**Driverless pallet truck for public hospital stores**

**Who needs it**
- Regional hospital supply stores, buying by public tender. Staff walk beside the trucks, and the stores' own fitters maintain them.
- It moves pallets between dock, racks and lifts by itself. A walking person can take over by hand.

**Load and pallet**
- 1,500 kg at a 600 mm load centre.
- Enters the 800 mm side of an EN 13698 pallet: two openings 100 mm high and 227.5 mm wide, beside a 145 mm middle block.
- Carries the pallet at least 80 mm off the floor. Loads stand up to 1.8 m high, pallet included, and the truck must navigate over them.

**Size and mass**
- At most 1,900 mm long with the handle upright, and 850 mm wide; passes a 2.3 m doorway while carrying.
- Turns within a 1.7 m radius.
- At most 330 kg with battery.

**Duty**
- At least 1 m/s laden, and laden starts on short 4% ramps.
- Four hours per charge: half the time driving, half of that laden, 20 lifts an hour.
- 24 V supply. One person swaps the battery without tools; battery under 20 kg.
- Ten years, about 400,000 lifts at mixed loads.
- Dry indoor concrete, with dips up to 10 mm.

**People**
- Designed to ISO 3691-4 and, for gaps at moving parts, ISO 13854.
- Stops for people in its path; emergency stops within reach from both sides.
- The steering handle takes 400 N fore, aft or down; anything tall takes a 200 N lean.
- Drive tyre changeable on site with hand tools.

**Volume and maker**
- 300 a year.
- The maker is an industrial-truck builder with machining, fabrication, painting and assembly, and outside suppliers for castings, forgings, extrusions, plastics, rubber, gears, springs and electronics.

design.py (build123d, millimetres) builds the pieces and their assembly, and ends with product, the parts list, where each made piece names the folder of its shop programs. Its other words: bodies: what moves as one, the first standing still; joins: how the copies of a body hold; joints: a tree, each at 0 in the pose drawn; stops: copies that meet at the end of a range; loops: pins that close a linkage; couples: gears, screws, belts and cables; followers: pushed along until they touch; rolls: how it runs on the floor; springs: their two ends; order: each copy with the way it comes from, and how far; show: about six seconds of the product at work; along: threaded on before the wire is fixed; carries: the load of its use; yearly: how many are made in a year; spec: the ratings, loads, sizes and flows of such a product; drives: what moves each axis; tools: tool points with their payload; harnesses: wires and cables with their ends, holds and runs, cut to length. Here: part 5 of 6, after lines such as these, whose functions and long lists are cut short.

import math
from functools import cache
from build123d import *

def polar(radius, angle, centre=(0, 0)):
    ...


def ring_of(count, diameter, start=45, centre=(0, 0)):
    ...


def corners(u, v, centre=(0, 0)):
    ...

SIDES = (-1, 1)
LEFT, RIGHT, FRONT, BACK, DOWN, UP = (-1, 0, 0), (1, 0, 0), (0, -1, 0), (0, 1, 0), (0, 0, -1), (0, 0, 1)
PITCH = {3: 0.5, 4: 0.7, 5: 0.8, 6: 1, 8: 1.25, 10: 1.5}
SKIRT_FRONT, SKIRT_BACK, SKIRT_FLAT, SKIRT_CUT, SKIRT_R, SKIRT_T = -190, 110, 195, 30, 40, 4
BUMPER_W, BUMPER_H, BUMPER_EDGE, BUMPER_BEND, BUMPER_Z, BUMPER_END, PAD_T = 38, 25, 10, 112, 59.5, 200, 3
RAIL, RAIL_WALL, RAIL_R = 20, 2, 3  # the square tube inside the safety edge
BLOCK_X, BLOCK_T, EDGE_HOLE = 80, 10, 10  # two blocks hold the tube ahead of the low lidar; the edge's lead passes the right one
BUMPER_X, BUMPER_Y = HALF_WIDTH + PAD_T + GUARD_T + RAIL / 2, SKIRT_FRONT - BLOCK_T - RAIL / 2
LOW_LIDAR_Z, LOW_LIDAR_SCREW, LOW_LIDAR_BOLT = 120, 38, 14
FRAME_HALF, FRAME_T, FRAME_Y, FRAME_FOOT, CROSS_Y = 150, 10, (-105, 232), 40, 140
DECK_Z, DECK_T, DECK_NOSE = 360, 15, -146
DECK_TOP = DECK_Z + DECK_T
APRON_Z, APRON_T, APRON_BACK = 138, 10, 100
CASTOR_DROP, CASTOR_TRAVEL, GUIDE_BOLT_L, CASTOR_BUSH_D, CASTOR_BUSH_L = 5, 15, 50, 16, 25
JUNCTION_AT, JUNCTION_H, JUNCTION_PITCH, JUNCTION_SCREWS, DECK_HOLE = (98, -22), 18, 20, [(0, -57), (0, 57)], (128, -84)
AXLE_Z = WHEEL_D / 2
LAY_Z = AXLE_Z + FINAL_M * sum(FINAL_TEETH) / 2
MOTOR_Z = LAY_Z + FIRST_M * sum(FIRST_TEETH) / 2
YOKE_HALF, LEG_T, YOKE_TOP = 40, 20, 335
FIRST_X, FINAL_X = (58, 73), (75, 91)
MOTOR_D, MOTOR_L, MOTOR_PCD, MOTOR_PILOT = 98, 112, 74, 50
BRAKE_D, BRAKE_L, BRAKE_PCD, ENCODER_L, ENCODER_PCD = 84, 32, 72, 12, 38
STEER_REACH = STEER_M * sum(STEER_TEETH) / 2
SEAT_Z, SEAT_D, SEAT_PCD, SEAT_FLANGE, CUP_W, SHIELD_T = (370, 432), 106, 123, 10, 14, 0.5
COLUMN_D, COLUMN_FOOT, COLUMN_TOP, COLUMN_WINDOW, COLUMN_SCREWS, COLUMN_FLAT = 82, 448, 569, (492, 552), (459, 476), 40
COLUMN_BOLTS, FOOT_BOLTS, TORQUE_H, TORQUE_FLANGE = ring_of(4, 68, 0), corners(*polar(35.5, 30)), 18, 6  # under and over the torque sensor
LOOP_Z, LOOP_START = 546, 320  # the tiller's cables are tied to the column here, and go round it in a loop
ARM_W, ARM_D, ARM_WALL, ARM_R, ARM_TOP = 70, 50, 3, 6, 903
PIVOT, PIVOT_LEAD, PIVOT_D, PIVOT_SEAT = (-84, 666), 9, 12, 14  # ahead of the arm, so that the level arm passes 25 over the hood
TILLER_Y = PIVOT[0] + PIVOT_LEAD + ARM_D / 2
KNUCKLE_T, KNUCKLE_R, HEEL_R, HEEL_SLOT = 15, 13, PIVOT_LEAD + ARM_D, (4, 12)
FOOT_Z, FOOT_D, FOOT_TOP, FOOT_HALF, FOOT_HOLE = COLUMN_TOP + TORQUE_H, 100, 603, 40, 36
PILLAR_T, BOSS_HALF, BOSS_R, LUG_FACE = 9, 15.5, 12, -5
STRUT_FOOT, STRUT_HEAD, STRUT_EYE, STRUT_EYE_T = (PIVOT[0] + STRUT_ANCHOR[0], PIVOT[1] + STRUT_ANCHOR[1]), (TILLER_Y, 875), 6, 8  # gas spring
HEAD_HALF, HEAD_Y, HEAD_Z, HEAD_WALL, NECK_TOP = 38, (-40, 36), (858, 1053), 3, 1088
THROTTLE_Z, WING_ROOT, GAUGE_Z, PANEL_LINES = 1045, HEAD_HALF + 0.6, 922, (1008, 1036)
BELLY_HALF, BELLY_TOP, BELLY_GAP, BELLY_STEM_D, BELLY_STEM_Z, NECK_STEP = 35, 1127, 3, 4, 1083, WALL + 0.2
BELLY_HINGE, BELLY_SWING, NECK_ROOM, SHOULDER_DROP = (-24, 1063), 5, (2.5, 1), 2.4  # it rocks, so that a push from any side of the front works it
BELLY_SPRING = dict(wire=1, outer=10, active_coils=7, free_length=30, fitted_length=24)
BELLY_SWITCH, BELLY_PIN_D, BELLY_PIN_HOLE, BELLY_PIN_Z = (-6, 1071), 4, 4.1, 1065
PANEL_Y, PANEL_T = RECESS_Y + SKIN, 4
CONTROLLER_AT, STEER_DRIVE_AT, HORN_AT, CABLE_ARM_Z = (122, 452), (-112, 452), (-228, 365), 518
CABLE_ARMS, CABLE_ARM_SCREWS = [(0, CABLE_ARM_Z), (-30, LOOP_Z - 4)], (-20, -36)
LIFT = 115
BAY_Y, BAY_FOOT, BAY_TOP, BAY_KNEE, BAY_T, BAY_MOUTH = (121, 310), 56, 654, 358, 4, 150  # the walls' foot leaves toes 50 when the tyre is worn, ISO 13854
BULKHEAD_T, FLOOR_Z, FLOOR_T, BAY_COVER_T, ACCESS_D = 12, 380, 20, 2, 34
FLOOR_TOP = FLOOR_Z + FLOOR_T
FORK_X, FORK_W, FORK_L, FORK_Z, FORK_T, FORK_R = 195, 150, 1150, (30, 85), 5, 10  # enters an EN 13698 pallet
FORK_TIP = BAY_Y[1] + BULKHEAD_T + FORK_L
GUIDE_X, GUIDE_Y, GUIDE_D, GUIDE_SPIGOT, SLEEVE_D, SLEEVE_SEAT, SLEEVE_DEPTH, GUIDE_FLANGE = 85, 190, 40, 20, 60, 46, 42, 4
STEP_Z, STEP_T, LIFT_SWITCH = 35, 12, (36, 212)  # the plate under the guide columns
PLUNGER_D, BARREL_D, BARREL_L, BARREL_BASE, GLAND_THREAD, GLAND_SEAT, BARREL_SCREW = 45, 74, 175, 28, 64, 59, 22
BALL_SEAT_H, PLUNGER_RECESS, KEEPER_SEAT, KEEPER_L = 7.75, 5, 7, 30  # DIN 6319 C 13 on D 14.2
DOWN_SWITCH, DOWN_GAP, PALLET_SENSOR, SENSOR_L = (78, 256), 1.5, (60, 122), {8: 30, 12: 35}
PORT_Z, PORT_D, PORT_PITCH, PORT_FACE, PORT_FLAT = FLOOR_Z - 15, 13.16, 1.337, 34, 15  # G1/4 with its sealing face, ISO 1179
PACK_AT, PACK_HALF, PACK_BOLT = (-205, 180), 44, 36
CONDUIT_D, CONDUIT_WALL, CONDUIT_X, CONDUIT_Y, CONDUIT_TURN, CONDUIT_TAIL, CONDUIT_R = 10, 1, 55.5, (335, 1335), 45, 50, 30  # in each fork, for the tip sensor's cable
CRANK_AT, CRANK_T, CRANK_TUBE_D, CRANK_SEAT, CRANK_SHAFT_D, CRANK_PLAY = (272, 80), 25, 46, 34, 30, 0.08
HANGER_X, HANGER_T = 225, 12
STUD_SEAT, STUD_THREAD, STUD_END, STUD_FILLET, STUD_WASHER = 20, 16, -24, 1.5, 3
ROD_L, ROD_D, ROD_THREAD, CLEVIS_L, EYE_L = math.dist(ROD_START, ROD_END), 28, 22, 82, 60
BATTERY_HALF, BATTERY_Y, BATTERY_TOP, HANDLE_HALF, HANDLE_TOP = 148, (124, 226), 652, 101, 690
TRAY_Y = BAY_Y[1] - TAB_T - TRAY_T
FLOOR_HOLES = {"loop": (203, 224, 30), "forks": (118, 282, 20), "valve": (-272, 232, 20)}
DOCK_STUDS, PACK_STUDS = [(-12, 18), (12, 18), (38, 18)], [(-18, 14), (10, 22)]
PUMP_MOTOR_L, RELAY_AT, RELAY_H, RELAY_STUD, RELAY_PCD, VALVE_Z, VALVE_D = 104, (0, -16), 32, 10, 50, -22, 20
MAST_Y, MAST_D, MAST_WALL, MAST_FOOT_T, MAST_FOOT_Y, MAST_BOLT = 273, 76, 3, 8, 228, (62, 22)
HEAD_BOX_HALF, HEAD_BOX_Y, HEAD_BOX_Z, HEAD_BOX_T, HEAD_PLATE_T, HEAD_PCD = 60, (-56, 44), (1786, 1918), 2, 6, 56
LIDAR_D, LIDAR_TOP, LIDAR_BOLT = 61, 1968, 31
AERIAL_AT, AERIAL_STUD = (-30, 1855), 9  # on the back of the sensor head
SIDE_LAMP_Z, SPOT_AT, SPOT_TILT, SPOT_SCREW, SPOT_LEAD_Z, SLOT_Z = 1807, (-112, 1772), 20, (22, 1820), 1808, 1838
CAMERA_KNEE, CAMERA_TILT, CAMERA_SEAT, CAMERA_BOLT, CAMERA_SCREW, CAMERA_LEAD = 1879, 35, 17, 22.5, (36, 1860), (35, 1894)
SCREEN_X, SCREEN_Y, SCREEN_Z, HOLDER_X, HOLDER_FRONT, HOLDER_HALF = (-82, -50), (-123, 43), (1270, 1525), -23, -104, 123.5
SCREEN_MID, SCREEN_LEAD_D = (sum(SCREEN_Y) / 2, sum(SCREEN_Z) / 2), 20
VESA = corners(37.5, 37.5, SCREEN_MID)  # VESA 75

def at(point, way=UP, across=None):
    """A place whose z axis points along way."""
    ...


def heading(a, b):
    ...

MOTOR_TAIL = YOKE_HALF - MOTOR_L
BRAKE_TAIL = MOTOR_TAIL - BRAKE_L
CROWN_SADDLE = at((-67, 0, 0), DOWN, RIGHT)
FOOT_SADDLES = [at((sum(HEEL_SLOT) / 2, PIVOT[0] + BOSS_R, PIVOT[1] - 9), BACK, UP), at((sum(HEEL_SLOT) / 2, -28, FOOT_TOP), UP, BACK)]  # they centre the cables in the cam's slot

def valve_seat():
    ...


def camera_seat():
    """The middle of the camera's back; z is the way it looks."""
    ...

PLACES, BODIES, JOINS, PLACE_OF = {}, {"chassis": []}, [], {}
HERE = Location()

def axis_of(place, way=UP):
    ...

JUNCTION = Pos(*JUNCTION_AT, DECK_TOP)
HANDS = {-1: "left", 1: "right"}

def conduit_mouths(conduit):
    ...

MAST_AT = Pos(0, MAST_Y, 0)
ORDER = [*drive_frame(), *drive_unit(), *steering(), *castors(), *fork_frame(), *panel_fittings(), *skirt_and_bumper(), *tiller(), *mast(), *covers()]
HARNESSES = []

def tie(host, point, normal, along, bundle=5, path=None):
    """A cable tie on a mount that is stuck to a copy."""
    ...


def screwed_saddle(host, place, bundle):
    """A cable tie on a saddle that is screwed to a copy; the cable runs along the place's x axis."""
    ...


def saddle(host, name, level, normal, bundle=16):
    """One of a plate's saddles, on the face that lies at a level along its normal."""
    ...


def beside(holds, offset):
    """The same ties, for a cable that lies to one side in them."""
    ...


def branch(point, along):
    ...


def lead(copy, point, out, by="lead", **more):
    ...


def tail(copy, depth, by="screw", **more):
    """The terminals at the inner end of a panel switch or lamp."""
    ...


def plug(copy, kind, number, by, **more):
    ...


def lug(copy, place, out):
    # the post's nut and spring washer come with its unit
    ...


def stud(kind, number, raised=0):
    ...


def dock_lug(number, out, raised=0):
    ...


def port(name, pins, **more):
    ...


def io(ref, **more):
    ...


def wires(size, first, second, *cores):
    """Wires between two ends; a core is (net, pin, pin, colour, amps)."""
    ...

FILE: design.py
def harness(name, after, ends, holds, runs, *groups, cables=()):
    HARNESSES.append({"name": name, "after": after, "ends": ends, "holds": holds, "runs": runs, "wires": sum(groups, []), "cables": list(cables)})


def braided(*via):
    return {"via": list(via), "cover": "braid"}


def screened(first, second, cores):
    """Two twisted pairs under a screen: supply and data."""
    return {"kind": "2x2x0.14 screened robot cable", "d": 4, "from": first, "to": second, "cores": [[net, str(a), str(b), colour, amps] for net, a, b, colour, amps in cores]}


def encoder_cable(name, first, second):
    cores = (("SUPPLY", "brown"), ("0V", "white"), ("DATA+", "yellow"), ("DATA-", "green"))
    return screened(first, second, [(f"{name} {net}", k, k, colour, 0.05) for k, (net, colour) in enumerate(cores, 1)])


def sensor_cable(first, second, nets, pins=(1, 1), amps=0.03, d=3.2):
    """A jacketed cable whose cores take consecutive pins, from those named for its two ends."""
    colours = ("brown", "blue", "black", "white", "grey", "pink")
    return {"kind": f"{len(nets)}x0.14 PUR sensor cable", "d": d, "from": first, "to": second, "cores": [[net, str(pins[0] + k), str(pins[1] + k), colours[k], amps] for k, net in enumerate(nets)]}


def thin_screened(first, second, nets, pins=(1, 1)):
    return sensor_cable(first, second, nets, pins) | {"kind": "2x2x0.08 screened robot cable"}


SAFE_SPEED, SAFE_ANGLE = ("SPEED 24V", "SPEED 0V", "SPEED A", "SPEED B"), ("SAFE ANGLE 24V", "SAFE ANGLE 0V", "SAFE ANGLE+", "SAFE ANGLE-")
LIDAR_NETS, EDGE_NETS = ("SENSOR24V", "GND", "FIELD 1", "FIELD 2", "SELECT 1", "SELECT 2"), ("EDGE A", "EDGE B")
HEAVY, SIGNAL, FINE = "16 mm2 silicone", "AWG22 flex", "AWG26"
CONTROLLER, BAY_DONE = "Traction controller-1", "Charge socket-1"
CAN_BUS = [("BUS24V", 1, 1, "brown", 0.3), ("GND", 2, 2, "white", 0.3), ("CANH", 3, 3, "yellow", 0.05), ("CANL", 4, 4, "green", 0.05)]
TORQUE_OFF = [("STO 1", 5, 5, "orange", 0.02), ("STO 2", 6, 6, "brown", 0.02)]
PHASES = list(zip("UVW", ("blue", "yellow", "green")))

harness("Battery", BAY_DONE, {"dock": dock_lug(2, RIGHT), "fuse": lug("Fuse block-1", stud("fuses", 0), BACK)}, {},
        [["dock", 165, (100, 236, 418), (156, 234, 424), "fuse"]], wires(HEAVY, "dock", "fuse", ("B+", 1, 1, "red", 85)))
harness("Contactor", BAY_DONE, {"fuse": lug("Fuse block-1", stud("fuses", 1), RIGHT), "in": lug("Contactor-1", stud("contactor", 0), RIGHT)}, {},
        [["fuse", 105, (256, 212, 427), "in"]], wires(HEAVY, "fuse", "in", ("FUSED+", 1, 1, "red", 80)))
harness("Charger", BAY_DONE, {"dock": lead("Battery dock-1", (-48, 212, FLOOR_TOP + 16), (-0.5, 0.87, 0), row=UP), "socket": tail("Charge socket-1", 24, pitch=12),
                              "fuse in": lug("Charge fuse-1", stud("charge fuse", 0), RIGHT), "fuse out": lug("Charge fuse-1", stud("charge fuse", 1), LEFT)},
        {"floor": tie("Bay floor-1", (-112, 240, FLOOR_TOP), UP, RIGHT, 12)},
        [["dock", 78, (-75, 237, 414), "floor", 68, "fuse in"], ["floor", 170, (-165, 246, 438), (-205, 252, 440), "socket"], ["fuse out", 71, "socket"]],
        wires(HEAVY, "dock", "fuse in", ("B+", 1, 1, "red", 30)), wires("10 mm2 silicone", "fuse out", "socket", ("CHARGE+", 1, 1, "red", 30)),
        wires("10 mm2 silicone", "dock", "socket", ("GND", 2, 2, "black", 30)))
PILOT = PLACE_OF["Charge socket-1"] * Pos(0, -12, -24)
harness("Charge signals", BAY_DONE, {"io": io("J9"), "battery": lead("Battery dock-1", (-36, BATTERY_Y[1] + 2, FLOOR_TOP + 22), BACK),
                                     "pilot": lead("Charge socket-1", PILOT.position, axis_of(PILOT, DOWN))},
        {"middle": tie("Computer-1", (-14, 254, 447), FRONT, RIGHT, 3), "computer": tie("Computer-1", (-130, 254, 447), FRONT, RIGHT, 3)},
        [{"via": ["io", 140, (10, 256, 520), (8, 250, 465), "middle", 50, "battery"], "cover": "twisted"}, ["middle", 120, "computer", 140, (-200, 258, 452), "pilot"]],
        wires("AWG24", "io", "pilot", ("+24V", 1, 1, "red", 0.01), ("UNPLUGGED", 2, 2, "white", 0.01)),
        wires("AWG24", "io", "battery", ("CANH", 3, 1, "yellow", 0.05), ("CANL", 4, 2, "green", 0.05)))
RELAY_OUT, RELAY_IN = [lug("Start relay-1", PLACE_OF["Start relay-1"] * Pos(side * RELAY_STUD, 0, RELAY_H + 3), BACK) for side in SIDES]
PUMP_PLUS, PUMP_MINUS = [lug("Power pack-1", PLACE_OF["Power pack-1"] * Pos(*spot, PUMP_MOTOR_L + 3), out) for spot, out in zip(PACK_STUDS, ((-0.6, 0.8, 0), BACK))]
harness("Pump link", "Start relay-1", {"relay": RELAY_OUT, "motor": PUMP_PLUS}, {}, [["relay", 135, (-232, 238, 508), "motor"]], wires(HEAVY, "relay", "motor", ("PUMP+", 1, 1, "red", 45)))
harness("Pump", BAY_DONE, {"contactor": lug("Contactor-1", stud("contactor", 1), LEFT), "dock": dock_lug(0, UP), "plus": RELAY_IN, "minus": PUMP_MINUS},
        {"converter": tie("Converter-1", (74, 276, 450), FRONT, RIGHT, 7.6), "middle": tie("Computer-1", (-14, 254, 472), FRONT, RIGHT, 7.6),
         "computer": tie("Computer-1", (-130, 254, 470), FRONT, RIGHT, 13)},
        [["contactor", 148, (150, 250, 454), "converter", 98, "middle", 120, "computer"], ["dock", 145, (-30, 238, 455), "computer"],
         ["computer", 135, (-180, 222, 516), "plus"], ["computer", 94, (-182, 242, 486), "minus"]],
        wires(HEAVY, "contactor", "plus", ("DRIVE+", 1, 1, "red", 45)), wires(HEAVY, "dock", "minus", ("GND", 1, 1, "black", 45)))

harness("Valve", BAY_DONE, {"io": io("J6"), "relay": lead("Start relay-1", (PLACE_OF["Start relay-1"] * Pos(*polar(19, 45), 16)).position, (*polar(1, 45), 0), "screw", row=UP, pitch=8),
                            "valve": lead("Lowering valve-1", (PLACE_OF["Lowering valve-1"] * Pos(16, 0, 23)).position, BACK, "spade 4.8", row=RIGHT, pitch=9)},
        {"middle": tie("Computer-1", (-14, 254, 497), FRONT, RIGHT, 4), "computer": tie("Computer-1", (-130, 254, 497), FRONT, RIGHT, 4)},
        [["io", 70, (20, 252, 503), "middle", 120, "computer", 100, (-160, 215, 502), "relay"], braided("computer", 240, (-215, 250, 468), (*FLOOR_HOLES["valve"][:2], FLOOR_TOP), "valve")],
        wires(SIGNAL, "io", "relay", ("SAFE", 1, 1, "white", 0.4), ("PUMP", 2, 2, "violet", 0.4)), wires(SIGNAL, "io", "valve", ("SAFE", 4, 1, "white", 0.7), ("VALVE", 5, 2, "blue", 0.7)))
harness("Computer", BAY_DONE, {"io": io("J2"), "can": io("J5"), "converter": plug("Converter-1", "converter", 0, "Micro-Fit 2x2", keyed="orange label"),
                               "computer": plug("Computer-1", "computer", 3, "Micro-Fit 2x2", keyed="white label")}, {},
        [["io", 60, (54, 266, 496), "converter"], ["converter", 148, (40, 266, 484), (14, 262, 520), (-14, 270, 542), "computer"],
         {"via": ["can", 90, (5, 266, 565), (-22, 274, 545), "computer"], "cover": "twisted"}],
        wires(SIGNAL, "io", "converter", ("DC24V", 1, 1, "red", 2.4), ("GND", 2, 2, "black", 2.4)),
        wires("AWG20", "converter", "computer", ("+12V", 3, 1, "orange", 4.4), ("0V", 4, 2, "grey", 4.4)),
        wires(FINE, "can", "computer", ("CANH", 1, 3, "yellow", 0.05), ("CANL", 2, 4, "green", 0.05)))
harness("Control", BAY_DONE,
        {"fuse": lug("Fuse block-1", stud("fuses", 2), RIGHT), "dock": dock_lug(1, (-0.3, 0, 0.95), 3), "io": io("J1"), "status": io("J3"),
         "key": tail("Key switch-1", 28, pitch=8), "mode": tail("Mode switch-1", 28, pitch=4), "reset": tail("Push switch-1", 28, pitch=8),
         "left stop": tail("Stop switch-1", 34, pitch=4), "right stop": tail("Stop switch-2", 34, pitch=4),
         "safety": plug("Safety controller-1", "safety", 0, "Micro-Fit 2x11"), "coil": lead("Contactor-1", (232, 262, 468), UP)},
        {"switches": tie("Safety controller-1", (180, 248, 505), FRONT, RIGHT, 7), "riser": tie("Safety controller-1", (166, 248, 565), FRONT, UP, 5),
         **{name: tie("Mast bridge-1", (x, 236, 634), DOWN, RIGHT, 4) for name, x in (("right", 130), ("middle", 0), ("left", -130))}},
        [["fuse", 165, (228, 150, 445), (212, 215, 490), "switches"], ["key", 100, (208, 190, 500), (202, 228, 505), "switches"], ["mode", 125, (224, 190, 462), (206, 228, 498), "switches"],
         ["reset", 175, (246, 160, 428), (236, 195, 455), (210, 230, 496), "switches"], ["coil", 90, (222, 246, 500), "switches"],
         ["switches", 90, (130, 246, 506), "io"], ["dock", 190, (20, 240, 485), (100, 250, 495), "io"], ["switches", 80, (158, 240, 522), "riser", 90, (168, 243, 612), "safety"],
         {"via": ["status", 110, (122, 262, 598), (158, 262, 618), "safety"], "cover": "twisted"}, ["safety", 80, (168, 255, 618), "right"],
         ["right stop", 140, (168, 185, 566), (162, 225, 615), "right", 134, "middle", 134, "left", 140, (-162, 225, 615), (-168, 185, 566), "left stop"]],
        wires("AWG18", "fuse", "key", ("CONTROL+", 1, 1, "red", 4.5)), wires("AWG18", "key", "io", ("KEY24V", 2, 1, "red", 4.5)), wires("AWG18", "dock", "io", ("GND", 1, 2, "black", 4.5)),
        wires("AWG24", "safety", "mode", *[(f"MODE {net}", 13 + k, k, "white", 0.01) for k, net in enumerate(("1A", "1B", "2A", "2B"), 1)]),
        wires(SIGNAL, "status", "safety", ("SAFETY24V", 1, 1, "red", 2.4), ("GND", 2, 2, "black", 0.45), ("SAFE", 3, 3, "white", 1.1)),
        wires(FINE, "status", "safety", ("TIP_L", 4, 18, "grey", 0.01), ("TIP_R", 5, 19, "blue", 0.01), ("UNPLUGGED", 6, 20, "violet", 0.01), ("CANH", 7, 21, "yellow", 0.05), ("CANL", 8, 22, "green", 0.05)),
        wires(SIGNAL, "safety", "reset", ("RESET A", 4, 1, "blue", 0.01), ("RESET B", 5, 2, "blue", 0.01)),
        wires(SIGNAL, "safety", "coil", ("COIL+", 6, 1, "violet", 0.3), ("COIL-", 7, 2, "grey", 0.3), ("MIRROR A", 12, 3, "yellow", 0.01), ("MIRROR B", 13, 4, "yellow", 0.01)),
        wires(SIGNAL, "safety", "right stop", ("STOP 1A", 8, 1, "orange", 0.02), ("STOP 2A", 9, 3, "brown", 0.02)),
        wires(SIGNAL, "right stop", "left stop", ("STOP 1B", 2, 1, "orange", 0.02), ("STOP 2B", 4, 3, "brown", 0.02)),
        wires(SIGNAL, "left stop", "safety", ("STOP 1C", 2, 10, "orange", 0.02), ("STOP 2C", 4, 11, "brown", 0.02)))

FORK_WAY = FORK_X - CONDUIT_X
FORK_MOUTHS = {hand: conduit_mouths(f"Fork conduit-{number}") for number, hand in enumerate(HANDS.values(), 1)}
harness("Forks", BAY_DONE,
        {"io": io("J8", fitted_in_place=True), "lifted": lead("Proximity switch-1", (LIFT_SWITCH[0], LIFT_SWITCH[1] + 14, STEP_Z + STEP_T + 3), BACK),
         "lowered": tail("Down switch-1", SENSOR_L[12], "lead"), "pallet": tail("Pallet sensor-1", SENSOR_L[12], "lead"),
         **{hand: lead(f"Tip sensor-{number}", (side * FORK_X, FORK_TIP - 33, 72), FRONT, "M8 3", fitted_in_place=True) for number, (side, hand) in enumerate(HANDS.items(), 1)}},
        {"tray": tie("Control tray-1", (118, TRAY_Y, 440), FRONT, UP, 8),
         **{name: saddle("Bulkhead-1", name, BAY_Y[1], FRONT, bundle) for name, bundle in (("high", 8), ("low", 8), ("middle", 3.2), ("across", 3.2), ("step", 3.2))},
         **{f"{hand} {end}": {"by": f"Conduit bush-{2 * k + j}", **branch((mouth * Pos(0, 0, -3)).position, axis_of(mouth))}
            for k, (hand, mouths) in enumerate(FORK_MOUTHS.items()) for j, (end, mouth) in enumerate(zip(("heel", "toe"), mouths), 1)}},
        [["io", 105, (90, 264, 490), "tray"], ["lowered", 115, (76, 254, 480), "io"],
         ["tray", 145, (118, 283, 391), "high", 123, "low", 115, (80, 303, 150), "middle", 132, "across", 105, (-134, 300, 100), (-FORK_WAY, 312, 75), "left heel"],
         ["low", 150, (98, 304, 142), (50, 304, 134), "step", 110, (38, 292, 56), "lifted"], ["low", 120, (100, 285, 140), (72, 268, 124), "pallet"],
         ["low", 150, (134, 300, 100), (FORK_WAY, 312, 75), "right heel"],
         *[{"via": [f"{hand} heel", 1043, (side * FORK_WAY, CONDUIT_Y[1], 75), f"{hand} toe"], "in": f"Fork conduit-{number}"} for number, (side, hand) in enumerate(HANDS.items(), 1)],
         *[[f"{hand} toe", 50, hand] for hand in HANDS.values()]],
        cables=[sensor_cable("io", end, ("+24V", "GND", net), (3 * k + 1, 1))
                for k, (end, net) in enumerate((("left", "TIP_L"), ("right", "TIP_R"), ("lifted", "LIFTED"), ("lowered", "LOWERED"), ("pallet", "PALLET")))])
harness("Oil", BAY_DONE, {f"elbow {k}": lead(f"Elbow-{k}", (PLACE_OF[f"Elbow-{k}"] * Pos(24, 0, 20)).position, way, "fitting") for k, way in ((1, LEFT), (2, RIGHT))}, {},
        [["elbow 1", 159, "elbow 2"]], cables=[{"kind": "wire-braid hydraulic hose DN6, 22 MPa", "d": 12, "from": "elbow 1", "to": "elbow 2"}])

ON_PANEL = {"after": CONTROLLER}
SKIRT_WAY = {"corner": saddle("Apron-1", "corner", APRON_Z, DOWN, 4.4), **{name: saddle("Frame side-2", name, FRAME_HALF - FRAME_T, LEFT, 4.4) for name in ("post foot", "post head")}}
harness("Low lidar", "@skirt", {"lidar": lead("Low lidar-1", (PLACE_OF["Low lidar-1"] * Pos(0, -9)).position, BACK), "lidar in": port("lidar", 6)},
        {"front": saddle("Apron-1", "front", APRON_Z, DOWN, 4.4), **beside(SKIRT_WAY, 2)},
        [["lidar", 73, (14, -153, 116), "front", 60, "corner", 110, (131, -108, 142), "post foot", 116, "post head", 215, (DECK_HOLE[0], DECK_HOLE[1] + 3, DECK_TOP), (126, -78, 435), (112, -60, 454), "lidar in"]],
        cables=[sensor_cable("lidar in", "lidar", LIDAR_NETS, amps=0.13, d=4.4)])
harness("Safety edge", "@skirt", {"edge": lead("Safety edge-1", (BLOCK_X, BUMPER_Y - RAIL / 2, BUMPER_Z), BACK), "edge in": port("edge", 3, fitted_in_place=True)}, beside(SKIRT_WAY, -2.5),
        [["edge", 140, (BLOCK_X, SKIRT_FRONT, BUMPER_Z), (BLOCK_X, -180, BUMPER_Z), (82, -168, 100), "corner", 115, (133, -113, 138), "post foot", 116, "post head", 195, (DECK_HOLE[0], DECK_HOLE[1] - 3, DECK_TOP), (126, -84, 430), (112, -73, 446), "edge in"]],
        cables=[sensor_cable("edge in", "edge", EDGE_NETS)])
TRUNK = (*LIDAR_NETS, *EDGE_NETS, "TILLER 1", "TILLER 2", "BELLY A", "BELLY B")
harness("Lift loop", "Circlip 16-8",
        {"contactor": lug("Contactor-1", stud("contactor", 1, 3), (-0.7, 0, -0.7)), "dock": dock_lug(1, (0.6, 0, 0.8)), "io": io("J4"), "safety": plug("Safety controller-1", "safety", 1, "Micro-Fit 2x12"),
         "plus": lug(CONTROLLER, stud("controller", 3), RIGHT) | ON_PANEL, "minus": lug(CONTROLLER, stud("controller", 4), (0.7, 0, -0.7)) | ON_PANEL,
         "bus": plug(CONTROLLER, "controller", 3, "Micro-Fit 2x5") | ON_PANEL, "junction": lead("Junction box-1", (JUNCTION * Pos(15, 30, JUNCTION_H / 2)).position, RIGHT)},
        {"hanger": saddle("Crank hanger-2", "hanger", HANGER_X, LEFT), "frame": saddle("Frame side-2", "frame", FRAME_HALF, RIGHT),
         "deck": saddle("Frame side-2", "deck", FRAME_HALF, RIGHT), "bay": branch((203, 224, FLOOR_TOP + 6), UP), "riser": tie("Safety controller-1", (197, 266, 535), RIGHT, UP, 8),
         "panel": tie("Panel-1", (193, PANEL_Y, 460), FRONT, UP, 6) | ON_PANEL},
        [["contactor", 50, "bay"], ["dock", 215, (60, 240, 438), (170, 236, 440), "bay"], ["io", 200, (112, 246, 492), (185, 230, 470), "bay"],
         ["safety", 128, (197, 274, 606), "riser", 145, (206, 228, 470), "bay"],
         braided("bay", 145, (203, 224, 380), "hanger", 335, (206, 256, 215), (186, 196, 178), (165, 137, 215), "frame", 74, "deck"),
         ["deck", 100, (175, 64, 388), "minus"], ["deck", 150, (192, 66, 400), (190, 60, 442), "plus"], braided("deck", 130, (186, 82, 400), "panel", 155, (204, 94, 520), (182, 88, 552), "bus"),
         braided("deck", 135, (158, 50, 382), (140, 14, 384), "junction")],
        wires(HEAVY, "contactor", "plus", ("DRIVE+", 1, 1, "red", 40)), wires(HEAVY, "dock", "minus", ("GND", 1, 1, "black", 40)),
        wires("AWG26 flex", "safety", "bus", ("STO 1", 21, 5, "orange", 0.02), ("STO 2", 22, 6, "brown", 0.02)), wires(SIGNAL, "safety", "bus", ("SAFE BRAKE", 23, 7, "violet", 0.85)),
        wires("AWG26 flex", "safety", "junction", *[(net, pin, pin, {"SENSOR24V": "brown", "GND": "blue"}.get(net, "white"), 0.17 if pin < 11 else 0.01) for pin, net in enumerate(TRUNK, 9)]),
        cables=[screened("io", "bus", CAN_BUS), thin_screened("safety", "junction", SAFE_SPEED), thin_screened("safety", "junction", SAFE_ANGLE, (5, 5))])
harness("Angle", "@skirt", {"encoder": lead("Angle encoder-1", (*polar(28, 50, (-STEER_REACH, 0)), 398), (*polar(1, 50), 0)), "angle in": port("angle", 4)},
        {"panel": tie("Panel-1", (0, 82, DECK_TOP + PANEL_T), UP, RIGHT, 3.2)}, [["encoder", 120, (-55, 62, 396), "panel", 190, (58, 52, 408), (82, 2, 448), "angle in"]],
        cables=[thin_screened("angle in", "encoder", SAFE_ANGLE)])
harness("Steering", "@skirt",
        {"servo": lead("Steering servo-1", (-20, -STEER_REACH, 460), LEFT), "feedback": lead("Steering servo-1", (-20, -STEER_REACH, 505), LEFT), "angle": lead("Angle encoder-1", (-STEER_REACH, 28, 410), BACK),
         "motor out": plug("Steering drive-1", "steer drive", 1, "Mini-Fit 2x2"), "feedback in": plug("Steering drive-1", "steer drive", 2, "Micro-Fit 2x3", keyed="orange label"),
         "angle in": plug("Steering drive-1", "steer drive", 3, "Micro-Fit 2x3", keyed="white label")},
        {name: tie("Angle encoder-1", (x - STEER_REACH, 0, DECK_TOP + 46), UP, BACK) for name, x in (("power", -15), ("data", 15))},
        [braided("servo", 185, (-98, -80, 442), "power", 175, (-130, 55, 470), (-132, 72, 526), "motor out"),
         ["feedback", 185, (-80, -85, 470), "data", 200, (-104, 44, 470), (-109, 66, 540), "feedback in"], ["angle", 220, (-92, 56, 440), (-84, 50, 500), (-88, 70, 538), "angle in"]],
        wires("AWG18", "motor out", "servo", *[(f"STEER {phase}", k, k, colour, 5.5) for k, (phase, colour) in enumerate(PHASES, 1)]),
        cables=[encoder_cable("SERVO", "feedback in", "feedback"), encoder_cable("ANGLE", "angle in", "angle")])
harness("Panel", "@skirt",
        {"out": plug(CONTROLLER, "controller", 2, "Mini-Fit 2x4"), "drive": plug("Steering drive-1", "steer drive", 0, "Mini-Fit 2x3"), "horn": lead("Horn-1", (HORN_AT[0], PANEL_Y - 12, HORN_AT[1] + 24), UP)},
        {**{name: tie("Panel-1", (x, PANEL_Y, 558), FRONT, RIGHT, 6) for name, x in (("right", 90), ("middle", -10), ("left", -110))}, "edge": tie("Panel-1", (-190, PANEL_Y, 470), FRONT, UP, 3)},
        [{"via": ["out", 80, (124, 92, 548), "right", 103, "middle", 103, "left", 87, (-147, 94, 542), "drive"], "cover": "twisted"}, ["left", 150, (-178, 100, 535), "edge", 95, "horn"]],
        wires("AWG16", "out", "drive", ("STEER24V", 1, 1, "red", 5.5), ("GND", 2, 2, "black", 5.5)), wires(SIGNAL, "out", "drive", *CAN_BUS[2:], *TORQUE_OFF),
        wires(SIGNAL, "out", "horn", ("HORN+", 7, 1, "violet", 0.2), ("HORN-", 8, 2, "grey", 0.2)))

harness("Motor", "@skirt",
        {"motor": lead("Traction stator-1", (4, 0, MOTOR_Z + MOTOR_D / 2), UP, row=RIGHT), **{phase: lug(CONTROLLER, stud("controller", k), (-0.8, 0, 0.6)) for k, phase in enumerate("UVW")}},
        {"arm": {"tie": "Cable arm-1", **branch((4, PANEL_Y - 32, CABLE_ARM_Z + 5.5), BACK)}},
        [["motor", 276, (3, 0, 400), (2, 0, 497), "arm"], *[["arm", 116 + 18 * k, (30, 90, 520), (56 - 6 * k, 66, 502 - 18 * k), phase] for k, phase in enumerate("UVW")]],
        *[wires("4 mm2 silicone", phase, "motor", (phase, 1, k, colour, 32)) for k, (phase, colour) in enumerate(PHASES, 1)])
harness("Brake", "@skirt",
        {"brake": lead("Brake-1", (BRAKE_TAIL + 12, *polar(BRAKE_D / 2, 80, (0, MOTOR_Z))), UP), "encoder": lead("Motor encoder-1", (BRAKE_TAIL - ENCODER_L / 2, 0, MOTOR_Z + 24), UP),
         "motor in": plug(CONTROLLER, "controller", 1, "Micro-Fit 2x4", keyed="orange label"), "speed in": port("speed", 4)},
        {"arm": {"tie": "Cable arm-1", **branch((-4, PANEL_Y - 38, CABLE_ARM_Z + 4), BACK)}, "crown": screwed_saddle("Steering gear-1", Pos(0, 0, YOKE_TOP) * CROWN_SADDLE, 7),
         "controller": tie(CONTROLLER, (132, 65, 492), FRONT, UP, 3.2)},
        [["brake", 43, "crown"], ["encoder", 66, (-97, 0, 313), "crown"],
         braided("crown", 301, (-26, 0, 329), (-10, 0, 360), (-9, 0, 480), (-4, 20, 516), "arm", 160, (25, 92, 532), (86, 84, 548), "motor in"),
         ["arm", 185, (25, 90, 534), (110, 62, 528), "controller", 95, (110, 32, 456), "speed in"]],
        wires(SIGNAL, "motor in", "brake", ("SAFE BRAKE", 1, 1, "violet", 0.85), ("BRAKE-", 2, 2, "brown", 0.85)),
        cables=[thin_screened("motor in", "encoder", ("MOTOR SUPPLY", "MOTOR 0V", "MOTOR DATA+", "MOTOR DATA-"), (3, 1)), thin_screened("speed in", "encoder", SAFE_SPEED, (1, 5))])
harness("Tiller", "@front shell",
        {**{hand: tail(f"Tiller switch-{number}", SENSOR_L[8], "lead") for number, hand in enumerate(HANDS.values(), 1)}, "head": {"board": "Tiller board-1", "ref": "J1"},
         "belly": lead("Belly switch-1", (BELLY_SWITCH[0] + 10, TILLER_Y, BELLY_SWITCH[1] + 3), RIGHT), "sensor": lead("Torque sensor-1", (*polar(23.5, 150), COLUMN_TOP), DOWN),
         "tiller in": plug(CONTROLLER, "controller", 0, "Micro-Fit 2x4", keyed="white label"), "safe in": port("tiller", 6), "torque in": plug("Steering drive-1", "steer drive", 4, "Micro-Fit 2x2")},
        {"high": tie("Tiller arm-1", (20, TILLER_Y + ARM_D / 2 - ARM_WALL, 860), FRONT, UP, 5, path=[[0, -5, 0], [0, 0, 60]]), "foot": screwed_saddle("Tiller foot-1", FOOT_SADDLES[0], 5),
         "sole": screwed_saddle("Tiller foot-1", FOOT_SADDLES[1], 5), "base": branch((7, -1, FOOT_TOP - 5), (-0.1, 0.65, -0.75)),
         "column": {"tie": "Steering column-1", **branch((*polar(COLUMN_D / 2 + 4, LOOP_START), LOOP_Z), (*polar(1, LOOP_START - 90), 0))},
         "arm": {"tie": "Cable arm-2", **branch((CABLE_ARMS[1][0], PANEL_Y - 36, LOOP_Z), (*polar(1, 15), 0))}, "controller": tie(CONTROLLER, (114, 65, 492), FRONT, UP, 4)},
        [["head", 120, (12, TILLER_Y + 18, 930), "high"], ["belly", 235, (20, TILLER_Y + 12, 1060), (20, TILLER_Y + 20, 950), "high"],
         ["high", 248, (24, TILLER_Y + 14, 790), (14, TILLER_Y - 10, 715), (13, TILLER_Y - 16, 685), "foot", 68, (sum(HEEL_SLOT) / 2, -53, 621), "sole", 31, "base"],
         *[[hand, 80, (side * 14, 14, 645), (6 + side * 3, -7, 614), "base"] for side, hand in HANDS.items()],
         ["base", 150, (2, 12, 572), (14, 26, 544), (46, 8, 542), "column"], ["sensor", 140, (-4, 22, 543), (22, 26, 541), (46, 4, 544), "column"],
         braided("column", 305, (0, -54, LOOP_Z), (-72, -50, LOOP_Z), (-108, 8, LOOP_Z), (-78, 54, LOOP_Z), "arm"),
         ["arm", 140, (30, 84, 546), (66, 86, 543), "tiller in"], braided("arm", 185, (30, 78, 546), (96, 62, 530), "controller", 100, (104, 20, 458), "safe in"),
         ["arm", 150, (-8, 86, 545), (-24, 102, 543), (-56, 96, 538), "torque in"]],
        *[wires("AWG26 flex", "safe in", hand, ("SENSOR24V", 1, 1, "brown", 0.02), ("GND", 2, 2, "blue", 0.02), (f"TILLER {k}", 2 + k, 3, "black", 0.01)) for k, hand in enumerate(HANDS.values(), 1)],
        wires("AWG26 flex", "safe in", "belly", ("BELLY A", 5, 1, "white", 0.01), ("BELLY B", 6, 2, "grey", 0.01)),
        cables=[screened("tiller in", "head", CAN_BUS), thin_screened("torque in", "sensor", ("TORQUE 5V", "TORQUE 0V", "TORQUE 1", "TORQUE 2"))])

ON_TRUCK = {"after": "@mast"}
CAMERA_SOCKET = MAST_AT * camera_seat() * Pos(CAMERA_LEAD[0], -6, 0)
harness("Mast", "@camera",
        {**{name: plug("Computer-1", "computer", k, by) | ON_TRUCK for k, (name, by) in enumerate((("network", "RJ45"), ("USB", "USB-A"), ("display", "USB-C")))}, "io": io("J7") | ON_TRUCK,
         "radio": plug("Computer-1", "computer", 4, "SMA") | ON_TRUCK, "aerial": tail("Aerial-1", AERIAL_STUD, "SMA"),
         "lidar": lead("Top lidar-1", (0, MAST_Y, HEAD_BOX_Z[1] - HEAD_PLATE_T - 44), DOWN, "RJ45", row=RIGHT),
         "camera": lead("Camera-1", CAMERA_SOCKET.position, axis_of(CAMERA_SOCKET, DOWN), "USB-C", row=RIGHT),
         "screen": lead("Screen-1", (SCREEN_X[1], MAST_Y, SCREEN_MID[1]), RIGHT, "USB-C", row=BACK),
         "spot": lead("Spot lamp-1", (0, MAST_Y + HEAD_BOX_Y[0], SPOT_LEAD_Z), BACK, "JST PH 2", row=RIGHT),
         **{hand: tail(f"Side lamp-{number}", 16, pitch=8) for number, hand in enumerate(HANDS.values(), 1)}},
        {"tray": tie("Control tray-1", (-8, TRAY_Y, 612), FRONT, (0.3, 0, 0.95), 11) | ON_TRUCK, "screen branch": branch((0, MAST_Y, SCREEN_MID[1] - 110), UP),
         "head": {"tie": f"Weld tab-{len(PLACES['Weld tab'])}", **branch((0, MAST_Y - 13, HEAD_BOX_Z[0] + HEAD_PLATE_T + 6), UP)}},
        [["network", 150, (-90, 282, 565), "tray"], ["USB", 130, (-70, 282, 560), "tray"], ["display", 112, (-52, 282, 562), "tray"], ["radio", 105, "tray"], ["io", 100, (10, 262, 572), "tray"],
         braided("tray", 690, (0, MAST_Y + 6, BAY_TOP), "screen branch", 520, "head"), ["head", 51.5, "lidar"], ["screen branch", 160, (8, MAST_Y + 12, SCREEN_MID[1] - 25), "screen"],
         ["head", 145, (38, MAST_Y - 18, 1875), "camera"], ["head", 70, (0, MAST_Y - 24, 1826), "spot"], *[["head", 62, hand] for hand in HANDS.values()],
         ["head", 130, (-20, MAST_Y - 30, 1845), (-32, MAST_Y - 10, 1862), "aerial"]],
        *[wires("AWG24", "io", lamp, ("+24V", pin, 1, "red", amps), (net, pin + 1, 2, "blue", amps))
          for lamp, pin, net, amps in (("spot", 1, "SPOT", 0.25), ("left", 3, "LAMP_L", 0.04), ("right", 5, "LAMP_R", 0.04))],
        cables=[{"kind": "Cat6", "d": 5.5, "from": "network", "to": "lidar", "amps": 0.15}, {"kind": "USB cable", "d": 4, "from": "USB", "to": "camera", "amps": 0.6},
                {"kind": "USB cable", "d": 4, "from": "display", "to": "screen", "amps": 0.7}, {"kind": "coax", "d": 2.8, "from": "radio", "to": "aerial"}])

HEAD_LEADS = [  # copy, where its lead leaves, way out, socket, length, a point on the way, nets
    ("Throttle sensor-1", (-8, TILLER_Y + 14, THROTTLE_Z - 6), BACK, "J2", 70, (-9, TILLER_Y + 22, 1020), ("+5V", "THROTTLE", "GND")),
    ("Belly switch-1", (BELLY_SWITCH[0], TILLER_Y + 3.2, BELLY_SWITCH[1] + 3), BACK, "J3", 105, (8, TILLER_Y + 24, 1035), ("BELLY", "GND")),
    ("Keypad-1", (0, TILLER_Y + HEAD_Y[1], GAUGE_Z + 14), FRONT, "J4", 120, (-14, TILLER_Y + 14, 990), ("GND", "LIFT", "LOWER", "HORN")),
    ("Gauge-1", (-6, TILLER_Y + HEAD_Y[0] + 8, GAUGE_Z), BACK, "J5", 70, (-8, TILLER_Y, 936), ("+5V", "GND", "SDA", "SCL"))]
for copy, point, out, ref, length, way, nets in HEAD_LEADS:
    harness(copy[:-2], "@front shell", {"unit": lead(copy, point, out), "board": {"board": "Tiller board-1", "ref": ref}}, {}, [["unit", length, way, "board"]],
            wires(FINE, "unit", "board", *[(net, k, k, {"+5V": "red", "GND": "black"}.get(net, "white"), 0.03) for k, net in enumerate(nets, 1)]))


# ================================================================ pieces
BLACK, DARK, RED, ZINC, STEEL, YELLOW = "#1d1d1f paint", "#202022 plastic", "#e5141c plastic", "zinc steel", "steel", "#a8963a plastic"
MADE = {  # (material, finish): pieces
    ("structural steel S355", BLACK): "Deck, Frame side, Steering stop, Cross wall, Carrier, Guide sleeve, Apron, Skirt tab, Weld tab, Fork, Fork stiffener, "
                                      "Left tip cheek, Right tip cheek, Bulkhead, Bay floor, Crank hanger, Column step, Mast bridge, Bell crank, Crank tube, Push rod, Rod eye, Left knuckle, Right knuckle",
    ("structural steel S355", ZINC): "Castor plate, Link, Clevis, Bearing retainer",
    ("mild steel S235", BLACK): "Skirt, Bumper, Bumper pad, Side guard, Low lidar plate, Cable arm, Tiller arm, Pivot cam, Left shoulder, Right shoulder, Bay cover, Mast foot, Mast tube, Mast cap, "
                                "Sensor housing, Head floor, Head roof, Head back, Camera bracket, Screen strap, Bumper block, Fork conduit",
    ("steel C45", "blackened steel"): "Spindle, Bearing seat, Steering column, Barrel, Tiller pin, Roller axle, Roller core, Wheel hub",
    ("steel C45", "chrome"): "Plunger, Guide column",
    ("alloy steel 42CrMo4", "blackened steel"): "Axle, Final gear, First gear, Layshaft, Motor pinion, Steering gear, Steering pinion, Crank shaft, Arm shaft, Crank pin, Rod pin, Link stud",
    ("cast steel", BLACK): "Tiller foot, Roller arm",
    ("phosphor bronze", "bronze"): "Guide bush, Crank bush, Arm bush, Castor bush, Gland",
    ("aluminium 6061-T6", "aluminium"): "Gear housing, Gear cover, Yoke leg",
    ("ductile iron", "blackened steel"): "Wheel rim",
    ("stainless steel 304", STEEL): "Belly pin",
    ("aluminium 5052-H32", BLACK): "Panel",
    ("aluminium 5052-H32", "aluminium"): "Control tray",
    ("spring steel", ZINC): "Castor spring, Belly spring",
    ("ABS", RED): "Hood, Belly button, Throttle wing",
    ("ABS", DARK): "Lower cover, Tiller well, Foot cap, Cowl, Cowl tab, Front shroud, Rear shroud, Screen holder",
    ("ABS", "#565b63 plastic"): "Centre panel",
    ("PA6-GF30", DARK): "Front shell, Rear shell",
    ("mild steel S235", ZINC): "Strut spacer, Roller spacer, Castor shim, Switch bracket",
    ("rubber", YELLOW): "Tyre, Roller tread",  # the rubber is millable polyurethane, 92 Shore A
    ("FR4", "green plastic"): "Tiller board, IO board",
}


def threads(m, depth, places, male=False, pitch=None):
    """Threads that run down from places."""
    return [{"male": male, "d": m, "pitch": pitch or PITCH[m], "from": list(p.position), "to": list((p * Pos(0, 0, -depth)).position)} for p in places]


def bought(name, grams, finish=DARK, material="steel", **more):
    return {"bought": name, "grams": grams, "finish": finish, "material": material, **more}


PLANNED_THREADS = {
    "Barrel": threads(GLAND_THREAD, 15, [at((0, 0, 0), DOWN)], pitch=1.5) + threads(PORT_D, 13, [at((0, PORT_FACE, BARREL_L - FLOOR_Z + PORT_Z), BACK)], pitch=PORT_PITCH),
    "Gland": threads(GLAND_THREAD, 11, [Pos(0, 0, 14)], True, 1.5),
    "Push rod": threads(ROD_THREAD, 42, [Pos(0, 0, CLEVIS_L + 20)], True, 1.5),
    "Clevis": threads(ROD_THREAD, 24, [at((0, CLEVIS_L, 0), BACK)], pitch=1.5),
    "Link stud": threads(STUD_THREAD, 12, [at((0, 0, STUD_END), DOWN)], True, 1.5),
    "Spindle": threads(60, COLUMN_FOOT - SEAT_Z[1] + 1, [Pos(0, 0, COLUMN_FOOT)], True, 2),
}
PANEL_THREAD = threads(22, 13, [HERE], True, 1)
MOTOR, BRAKE = "brushless traction motor 24 V 750 W, 2.5 N m, 2900 rpm", "spring-applied brake 24 V 20 W, 8 N m"
SERVO, ANGLE = "servo motor 24 V 100 W with RS-485 absolute encoder and 50:1 planetary gearbox", "redundant multi-turn absolute safety encoder 24 V, PL d, two isolated RS-485 channels, 14 mm keyed shaft"
CASTOR, STRUT, THROTTLE = "swivel castor 75 x 34, polyurethane, 200 kg", "gas traction spring 19/6, 300 N, 60 stroke, damped, eye ends", "self-centring Hall throttle sensor 5 V with through shaft"
STOP, GAUGE = "emergency stop switch 22 mm, mushroom 38, two NC contacts 24 V 3 A", "charge and hour display 5 V"
LIDAR, CAMERA, SCREEN = "360 degree navigation lidar, power over Ethernet 6 W", "stereo depth camera 90 x 25 x 25, USB 5 V 3 W", "10 inch touch screen, USB-C 12 V 8 W"
MICROSWITCH = "subminiature microswitch 20 x 10 x 6.4 with long-stroke plunger, one NO and one positive-opening NC contact, 24 V"
SPOT, SIDE_LAMP = "twin blue LED spot lamp 24 V 6 W with bracket", "LED signal lamp 22 mm, 24 V 1 W"
BOUGHT = {
    "Traction stator": bought(MOTOR, 3400, BLACK, threads=threads(6, 12, [Pos(x, y, YOKE_HALF) for x, y in ring_of(4, MOTOR_PCD)]) + threads(4, 10, [at((x, y, MOTOR_TAIL), DOWN) for x, y in ring_of(3, BRAKE_PCD, 60)])),
    "Traction rotor": bought(MOTOR, 1400, STEEL),
    "Brake": bought(BRAKE, 1000, ZINC, threads=threads(3, 6, [at((x, y, BRAKE_TAIL), DOWN) for x, y in ring_of(2, ENCODER_PCD, 90)])),
    "Brake disc": bought("friction disc 60 for the 8 N m brake", 50),
    "Motor encoder": bought("magnetic safety motor encoder, PL d, 4096 counts: RS-485 channel 5 V, and isolated A/B channel 24 V", 30, material="plastic"),
    "Encoder magnet": {"bought": "MAGNET 6x3"},
    "Sealing cap": bought("rubber-covered gearbox end cap 26 x 4", 4, "black rubber", "rubber NBR"),  # its oversize is drawn as fitted
    "Axle seal": bought("radial shaft seal 30 x 40 x 4", 4, "black rubber", "rubber NBR"),  # its oversize and its lip are drawn as fitted
    "Steering servo": bought(SERVO, 1500, "aluminium", "aluminium"),
    "Steering servo shaft": bought(SERVO, 130, STEEL),
    "Angle encoder": bought(ANGLE, 260, "aluminium", "aluminium"),
    "Angle encoder shaft": bought(ANGLE, 130, STEEL),
    "Castor top": bought(CASTOR, 170, ZINC),
    "Castor fork": bought(CASTOR, 230, BLACK),
    "Castor wheel": bought(CASTOR, 350, YELLOW, "polyurethane"),
    "Guide bolt": bought("shoulder screw ISO 7379 10 x 50, M8", 45, STEEL, threads=threads(8, 13, [Pos(0, 0, -GUIDE_BOLT_L)], True)),
    "Plunger keeper": bought("shoulder screw ISO 7379 12 x 30, M10", 52, STEEL, threads=threads(10, 16, [Pos(0, 0, -KEEPER_L)], True)),
    "Strut screw": bought("shoulder screw ISO 7379 6 x 10, M5", 6, STEEL, threads=threads(5, 9.5, [Pos(0, 0, 2 * LUG_FACE)], True)),
    "Stud nut": bought("thin all-metal lock nut M16 x 1.5, class 05", 18, ZINC, threads=threads(STUD_THREAD, 8, [Pos(0, 0, 8)], pitch=1.5)),
    "Torque sensor": bought("hollow flange torque sensor 82 x 40 x 18, 100 N m, 300 N m bending, two channels, 5 V", 470, STEEL, threads=threads(6, 11, [Pos(*p, TORQUE_H) for p in FOOT_BOLTS])),
    "Junction box": bought("passive sensor junction box 24 V, IP67, five M8 sockets and a trunk lead", 110, "yellow plastic", "PBT"),
    "Aerial": bought("Wi-Fi dome antenna 2.4 and 5 GHz, M12 x 1 stud, SMA socket", 45, material="ABS", threads=threads(12, AERIAL_STUD, [HERE], True, 1)),
    "Ball washer": bought("spherical washer DIN 6319 C 13, 56 kN", 8, STEEL),

    "Cone seat": bought("conical seat washer DIN 6319 D 14.2, 56 kN", 10, STEEL),
    "Column washer": bought("heavy washer DIN 6340 10.5 x 28 x 4", 16, "blackened steel"),
    "Bearing 32912 inner": bought("cone of taper roller bearing 32912, 60 x 85 x 17, C0 75 kN", 190, STEEL),
    "Bearing 32912 outer": bought("cup of taper roller bearing 32912, 60 x 85 x 17, C0 75 kN", 90, STEEL),
    "Bearing shield": bought("sheet sealing ring for bearing 32912", 10, ZINC),
    "Spindle nut": bought("lock nut KMK 12, M60 x 2, with locking insert", 220, STEEL, threads=threads(60, 14, [Pos(0, 0, 14)], pitch=2)),
    "Plain bush": bought("steel-backed PTFE-lined bush ISO 3547, 16 x 18 x 25, 140 MPa dry", 10, ZINC),
    "Flanged bush": bought("steel-backed PTFE-lined flanged bush ISO 3547, 16 x 18 x 17, 140 MPa dry", 8, ZINC),
    "Pivot bush": bought("steel-backed PTFE-lined flanged bush ISO 3547, 12 x 14 x 15, 140 MPa dry", 5, ZINC),
    "Conduit bush": bought("push-in cable bush for a tube of 8 bore and a 3.2 cable", 0.5, material="TPE"),
    "Safety edge": bought("contact safety edge 38 x 25 with 8.2 kOhm end resistor, bent to shape", 720, "black rubber", "rubber EPDM"),
    "Bump stop": bought("rubber buffer 20 x 18 with M6 stud", 13, "black rubber", "rubber NR", threads=threads(6, 9, [HERE], True)),
    "Bumper plug": bought("ribbed tube end plug 20 x 20", 3, material="LDPE"),  # its ribs are drawn as squeezed
    "Strut rod": bought(STRUT, 32, "blackened steel"),
    "Strut tube": bought(STRUT, 70, BLACK),
    "Power pack": bought("hydraulic power pack: motor 24 V 800 W, gear pump 1.0 cc, 0.7 litre tank with filler, check valve, flow regulator and 15 MPa relief valve", 6500, "dark grey paint",
                         threads=threads(6, 12, [Pos(p) for p in corners(PACK_BOLT, PACK_BOLT)]) + threads(PORT_D, 13, [at((0, PACK_HALF, PORT_Z - FLOOR_Z), BACK)], pitch=PORT_PITCH)
                         + threads(4, 8, [Pos(*p, PUMP_MOTOR_L) for p in ring_of(2, RELAY_PCD, 0, RELAY_AT)]) + threads(VALVE_D, 14, [valve_seat()], pitch=1.5)),
    "Start relay": bought("start relay 100 A, coil 24 V 10 W", 260, ZINC),
    "Lowering valve": bought("solenoid cartridge valve M20 x 1.5, normally closed, coil 24 V 16 W", 280, BLACK, threads=threads(VALVE_D, 12, [HERE], True, 1.5)),
    "Elbow": bought("adjustable hydraulic elbow G1/4, 40 MPa", 60, ZINC, threads=threads(PORT_D, 10, [HERE], True, PORT_PITCH)),
    "Rod seal": bought("hydraulic rod seal 45 x 53 x 5.6", 4, "blue plastic", "rubber NBR"),
    "Wiper": bought("rod wiper 45 x 53 x 3.8", 3, "black rubber", "rubber NBR"),
    "O-ring": {"bought": "ORING 55x2", "material": "rubber NBR"},
    "Back-up ring": bought("scarf-cut PTFE back-up ring ISO 3601-4, 55.8 x 59 x 1.4", 0.9, "white plastic", "PTFE", flexible=True),
    "Lock nut": bought("thin nut DIN 936 M22 x 1.5", 45, ZINC, threads=threads(ROD_THREAD, 10, [Pos(0, 0, 10)], pitch=1.5)),
    "Roller shim": bought("shim ring DIN 988 20 x 28 x 1.5", 4, STEEL),
    "Spring pin": bought("spring pin ISO 8752 5 x 32", 3, "blackened steel"),  # 5.4 across when free
    "Shaft pin": bought("spring pin ISO 8752 4 x 32", 2, "blackened steel"),  # 4.4 across when free
    "Battery": bought("plug-in lithium iron phosphate battery 24 V 60 Ah with protection board, CAN, fuse and thermistor", 14000, material="ABS"),
    "Battery dock": bought("blind-mate battery socket 24 V 120 A with CAN contacts", 450, material="PA6-GF30"),
    "Fuse block": bought("fuse block 32 V: 100 A main fuse, 7.5 A control fuse", 120, material="PBT-GF30"),
    "Charge fuse": bought("fuse holder 32 V with 40 A fuse", 45, material="PBT-GF30"),
    "Contactor": bought("DC contactor 100 A with mirror contact, coil 24 V 7 W", 380, material="PBT-GF30"),
    "Traction controller": bought("brushless traction controller 24 V 100 A peak, CAN, two-channel safe torque off, precharge, with brake, horn and fused 10 A outputs", 750, "dark grey plastic", "aluminium"),
    "Steering drive": bought("steering servo drive 24 V 15 A peak, CAN, two-channel safe torque off, two-channel torque sensor input", 360, "aluminium", "aluminium"),
    "Computer": bought("fanless navigation computer 12 V 35 W with Wi-Fi on an SMA socket, isolated CAN and PoE switch", 850, "aluminium", "aluminium"),
    "Safety controller": bought("programmable two-channel safety controller 24 V 3 W, CAN, with safe speed and angle inputs, test pulses and safe outputs of 2 A", 220, "yellow plastic", "PC"),
    "Converter": bought("isolated DC converter 24 V to 12 V, 60 W", 130, "aluminium", "aluminium"),
    "Horn": bought("horn 24 V 5 W", 70, material="ABS"),
    "Stop switch": bought(STOP, 35, material="PA6", threads=PANEL_THREAD),
    "Stop mushroom": bought(STOP, 12, RED, "PA6"),
    "Key switch": bought("key switch 22 mm, 24 V 10 A", 55, material="PA6", threads=PANEL_THREAD),
    "Mode switch": bought("key selector switch 22 mm, two positions, one NO and one NC contact, 24 V 3 A", 55, material="PA6", threads=PANEL_THREAD),
    "Push switch": bought("push switch 22 mm, one NO and one NC contact, 24 V 3 A", 25, material="PA6", threads=PANEL_THREAD),
    "Panel nut": bought("panel nut M22 x 1", 2, material="PA6", threads=threads(22, 5, [Pos(0, 0, 5)], pitch=1)),
    "Charge socket": bought("charging socket 24 V 30 A with flap and NC pilot contact", 80, material="PA6"),
    "Proximity switch": bought("flat inductive proximity switch 24 V, 3 mm range", 8, "orange plastic", "PBT"),
    "Tiller switch": bought("flush inductive safety switch M8 x 1, 24 V, 1.5 mm range, pulsed output", 10, STEEL, threads=threads(8, SENSOR_L[8], [HERE], True, 1)),
    "Down switch": bought("flush inductive proximity switch M12 x 1, 24 V, 4 mm range", 18, STEEL, threads=threads(12, SENSOR_L[12], [HERE], True, 1)),
    "Pallet sensor": bought("photoelectric sensor M12 x 1, 24 V, 30 mm range", 18, STEEL, threads=threads(12, SENSOR_L[12], [HERE], True, 1)),
    **{f"Sensor nut M{m}": bought(f"sensor lock nut M{m} x 1", m / 4, "blackened steel", threads=threads(m, 4, [Pos(0, 0, 4)], pitch=1)) for m in SENSOR_L},
    "Tip sensor": bought("photoelectric fork tip sensor 24 V, IP67, M8 socket", 30, material="PBT", threads=threads(4, 8, [Pos(side * 10, 0) for side in SIDES])),
    "Low lidar": bought("obstacle lidar 24 V 3 W, IP65, with two pulsed switching outputs, two field-select inputs and a fixed PUR cable", 140, material="PC", threads=threads(3, 6, [at((side * LOW_LIDAR_BOLT, 0, 0), DOWN) for side in SIDES])),
    "Top lidar": bought(LIDAR, 200, BLACK, "aluminium", threads=threads(3, 6, [Pos(p) for p in corners(LIDAR_BOLT, LIDAR_BOLT)])),
    "Lidar window": bought(LIDAR, 90, "#3a2224 plastic", "PC"),
    "Camera": bought(CAMERA, 70, "aluminium", "aluminium", threads=threads(3, 5, [at((side * CAMERA_BOLT, 0, 0), DOWN) for side in SIDES])),
    "Camera glass": bought(CAMERA, 6, "#101018 plastic", "glass"),
    "Screen": bought(SCREEN, 1000, material="aluminium", threads=threads(4, 8, [at((SCREEN_X[1], y, z), RIGHT) for y, z in VESA])),
    "Screen glass": bought(SCREEN, 110, "#0c1420 plastic", "glass"),
    "Spot lamp": bought(SPOT, 260, BLACK, "aluminium"),
    "Spot lens": bought(SPOT, 10, "#10e6f5 plastic", "PC"),
    "Side lamp": bought(SIDE_LAMP, 16, material="PC", threads=PANEL_THREAD),
    "Side lens": bought(SIDE_LAMP, 4, "#30e0e6 plastic", "PC"),
    "Throttle sensor": bought(THROTTLE, 30, material="PA6"),
    "Throttle shaft": bought(THROTTLE, 45, STEEL, threads=threads(3, 8, [at((side * 50, 0, 0), (side, 0, 0)) for side in SIDES])),
    "Belly switch": bought(MICROSWITCH, 2, material="PBT"),
    "Switch plunger": bought(MICROSWITCH, 0.1, RED, "PBT"),
    "Gauge": bought(GAUGE, 10, "#565b63 plastic", "PC"),
    "Gauge window": bought(GAUGE, 1, "#14161c plastic", "PC"),
    "Keypad": bought("self-adhesive membrane keypad, three switches, 5 V", 8, "#565b63 plastic", "PET"),
    "Board spacer": bought("nylon spacer 3.2 x 6 x 6", 0.2, "white plastic", "PA6"),
    "Lidar spacer": bought("steel spacer 4.3 x 10 x 15", 7.5, ZINC),
    "Tie mount": bought("self-adhesive cable tie mount 13 x 13", 0.4, material="PA6"),
    "Tie saddle": bought("screw-down cable tie saddle M4", 0.7, material="PA6"),
    "Hole plug": bought("snap-in blanking plug for a 34 hole", 2.5, material="LDPE"),
    "Grease nipple": bought("grease nipple DIN 71412 A M6", 2.5, ZINC, threads=threads(6, 5.5, [HERE], True)),
    "Hardened dowel": bought("hardened dowel pin ISO 8734 6 x 70", 15, STEEL),
    "Insert": {"bought": "INSERT M5x8"},  # pressed in hot, so that the plastic flows round its knurl
    "Small grommet": bought("rubber sleeve grommet 20 x 20", 3, "black rubber", "rubber EPDM"),
    "Edge grommet": bought("rubber sleeve grommet 10 x 16", 1, "black rubber", "rubber EPDM"),
    "Deck grommet": bought("rubber sleeve grommet 20 x 15", 3, "black rubber", "rubber EPDM"),
    "Floor grommet": bought("rubber sleeve grommet 30 x 20", 5, "black rubber", "rubber EPDM"),
}
STANDARDS = {"Cap screw": "ISO4762", "Button screw": "ISO7380", "Black screw": "ISO7380", "Sunk screw": "ISO10642", "Set screw": "ISO4026", "Tapping screw": "TAPPING", "Dowel": "ISO2338", "Washer": "ISO7089",
             "Clinch nut": "CLINCH"}


def standard(piece):
    """The entry of a screw, dowel, key, circlip or bearing ring, from its name."""
    kind, size = piece.rsplit(" ", 1)
    if kind == "Key":
        return {"bought": f"parallel key DIN 6885 A {size}", "material": "steel", "finish": STEEL}
    if kind == "Circlip":
        return {"bought": f"circlip DIN 471 {size}", "material": "spring steel", "finish": "blackened steel"}
    if kind.startswith("Bearing"):
        return {"bought": kind.upper()}
    return {"bought": f"{STANDARDS[kind]} {size}", "finish": ZINC if kind in ("Button screw", "Washer", "Clinch nut") else "blackened steel"}


PIECES = {name: {"folder": name.lower().replace(" ", "_"), "material": material, "finish": finish} for (material, finish), names in MADE.items() for name in names.split(", ")}
for name, planned in PLANNED_THREADS.items():
    PIECES[name]["threads"] = planned
PIECES |= BOUGHT
PIECES |= {name: standard(name) for name in PLACES if name not in PIECES}


# ================================================================ motion
def hinge(name, on, moves, point, axis=RIGHT, **more):
    return {"name": name, "type": "hinge", "on": on, "moves": moves, "at": list(point), "axis": list(axis), **more}


def slide(name, on, moves, point, axis, travel, **more):
    return {**hinge(name, on, moves, point, axis, **more), "type": "slide", "range": list(travel)}


def loop(first, second, point):
    return {"between": [first, second], "at": list(point), "axis": list(RIGHT)}


JOINTS = [
    hinge("steer", "chassis", "steer", (0, 0, sum(SEAT_Z) / 2), UP, range=[-90, 90]),  # in manual mode the servo assists the tiller, by the torque sensor
    hinge("traction", "steer", "wheel", (0, 0, AXLE_Z)),
    hinge("layshaft", "steer", "layshaft", (FIRST_X[1], 0, LAY_Z)),
    hinge("rotor", "steer", "rotor", (0, 0, MOTOR_Z)),
    hinge("servo pinion", "chassis", "servo pinion", (0, -STEER_REACH, DECK_TOP), UP),
    hinge("encoder pinion", "chassis", "encoder pinion", (-STEER_REACH, 0, DECK_TOP), UP),
    hinge("tiller", "steer", "tiller", (0, *PIVOT), range=[0, 90], holds_by="hand"),  # let go, it is raised to its stop by the gas spring
    hinge("strut eye", "steer", "strut rod", (0, *STRUT_FOOT)),
    slide("strut", "strut rod", "strut tube", (0, *STRUT_HEAD), (0, *polar(1, heading(STRUT_FOOT, STRUT_HEAD))), (-5, 55)),
    hinge("throttle", "tiller", "throttle", (0, TILLER_Y, THROTTLE_Z), range=[-30, 30], holds_by="hand"),  # the sensor's own spring centres it
    hinge("belly", "tiller", "belly", (0, TILLER_Y + BELLY_HINGE[0], BELLY_HINGE[1]), LEFT, range=[0, BELLY_SWING]),
    slide("belly switch", "tiller", "belly switch", (0, TILLER_Y, BELLY_SWITCH[1]), DOWN, (0, BELLY_GAP)),
    slide("lift", "chassis", "forks", (0, GUIDE_Y, DECK_Z), UP, (0, LIFT)),
    hinge("crank", "forks", "crank", (0, *CRANK_AT)),
]
LOOPS = [loop("strut tube", "tiller", (0, *STRUT_HEAD))]
STOPS = [
    {"joint": "lift", "at": 0, "between": ["Bay floor-1", "Guide bush-3"]},
    {"joint": "lift", "at": LIFT, "between": ["Column step-1", "Guide bush-1"]},
    {"joint": "tiller", "at": 0, "between": ["Left knuckle-1", "Tiller foot-1"]},
    {"joint": "tiller", "at": 90, "between": ["Dowel 10x26-1", "Tiller foot-1"]},
    {"joint": "belly", "at": 0, "between": ["Belly pin-1", "Front shell-1"]},
    {"joint": "belly", "at": BELLY_SWING, "between": ["Belly button-1", "Rear shell-1"]},
]
SPRINGS = [{"copy": "Belly spring-1", "from": ["tiller", [0, TILLER_Y, NECK_TOP]], "to": ["belly", [0, TILLER_Y, NECK_TOP + BELLY_SPRING["fitted_length"]]]}]
WHEELS = [["traction", "Tyre-1"]]
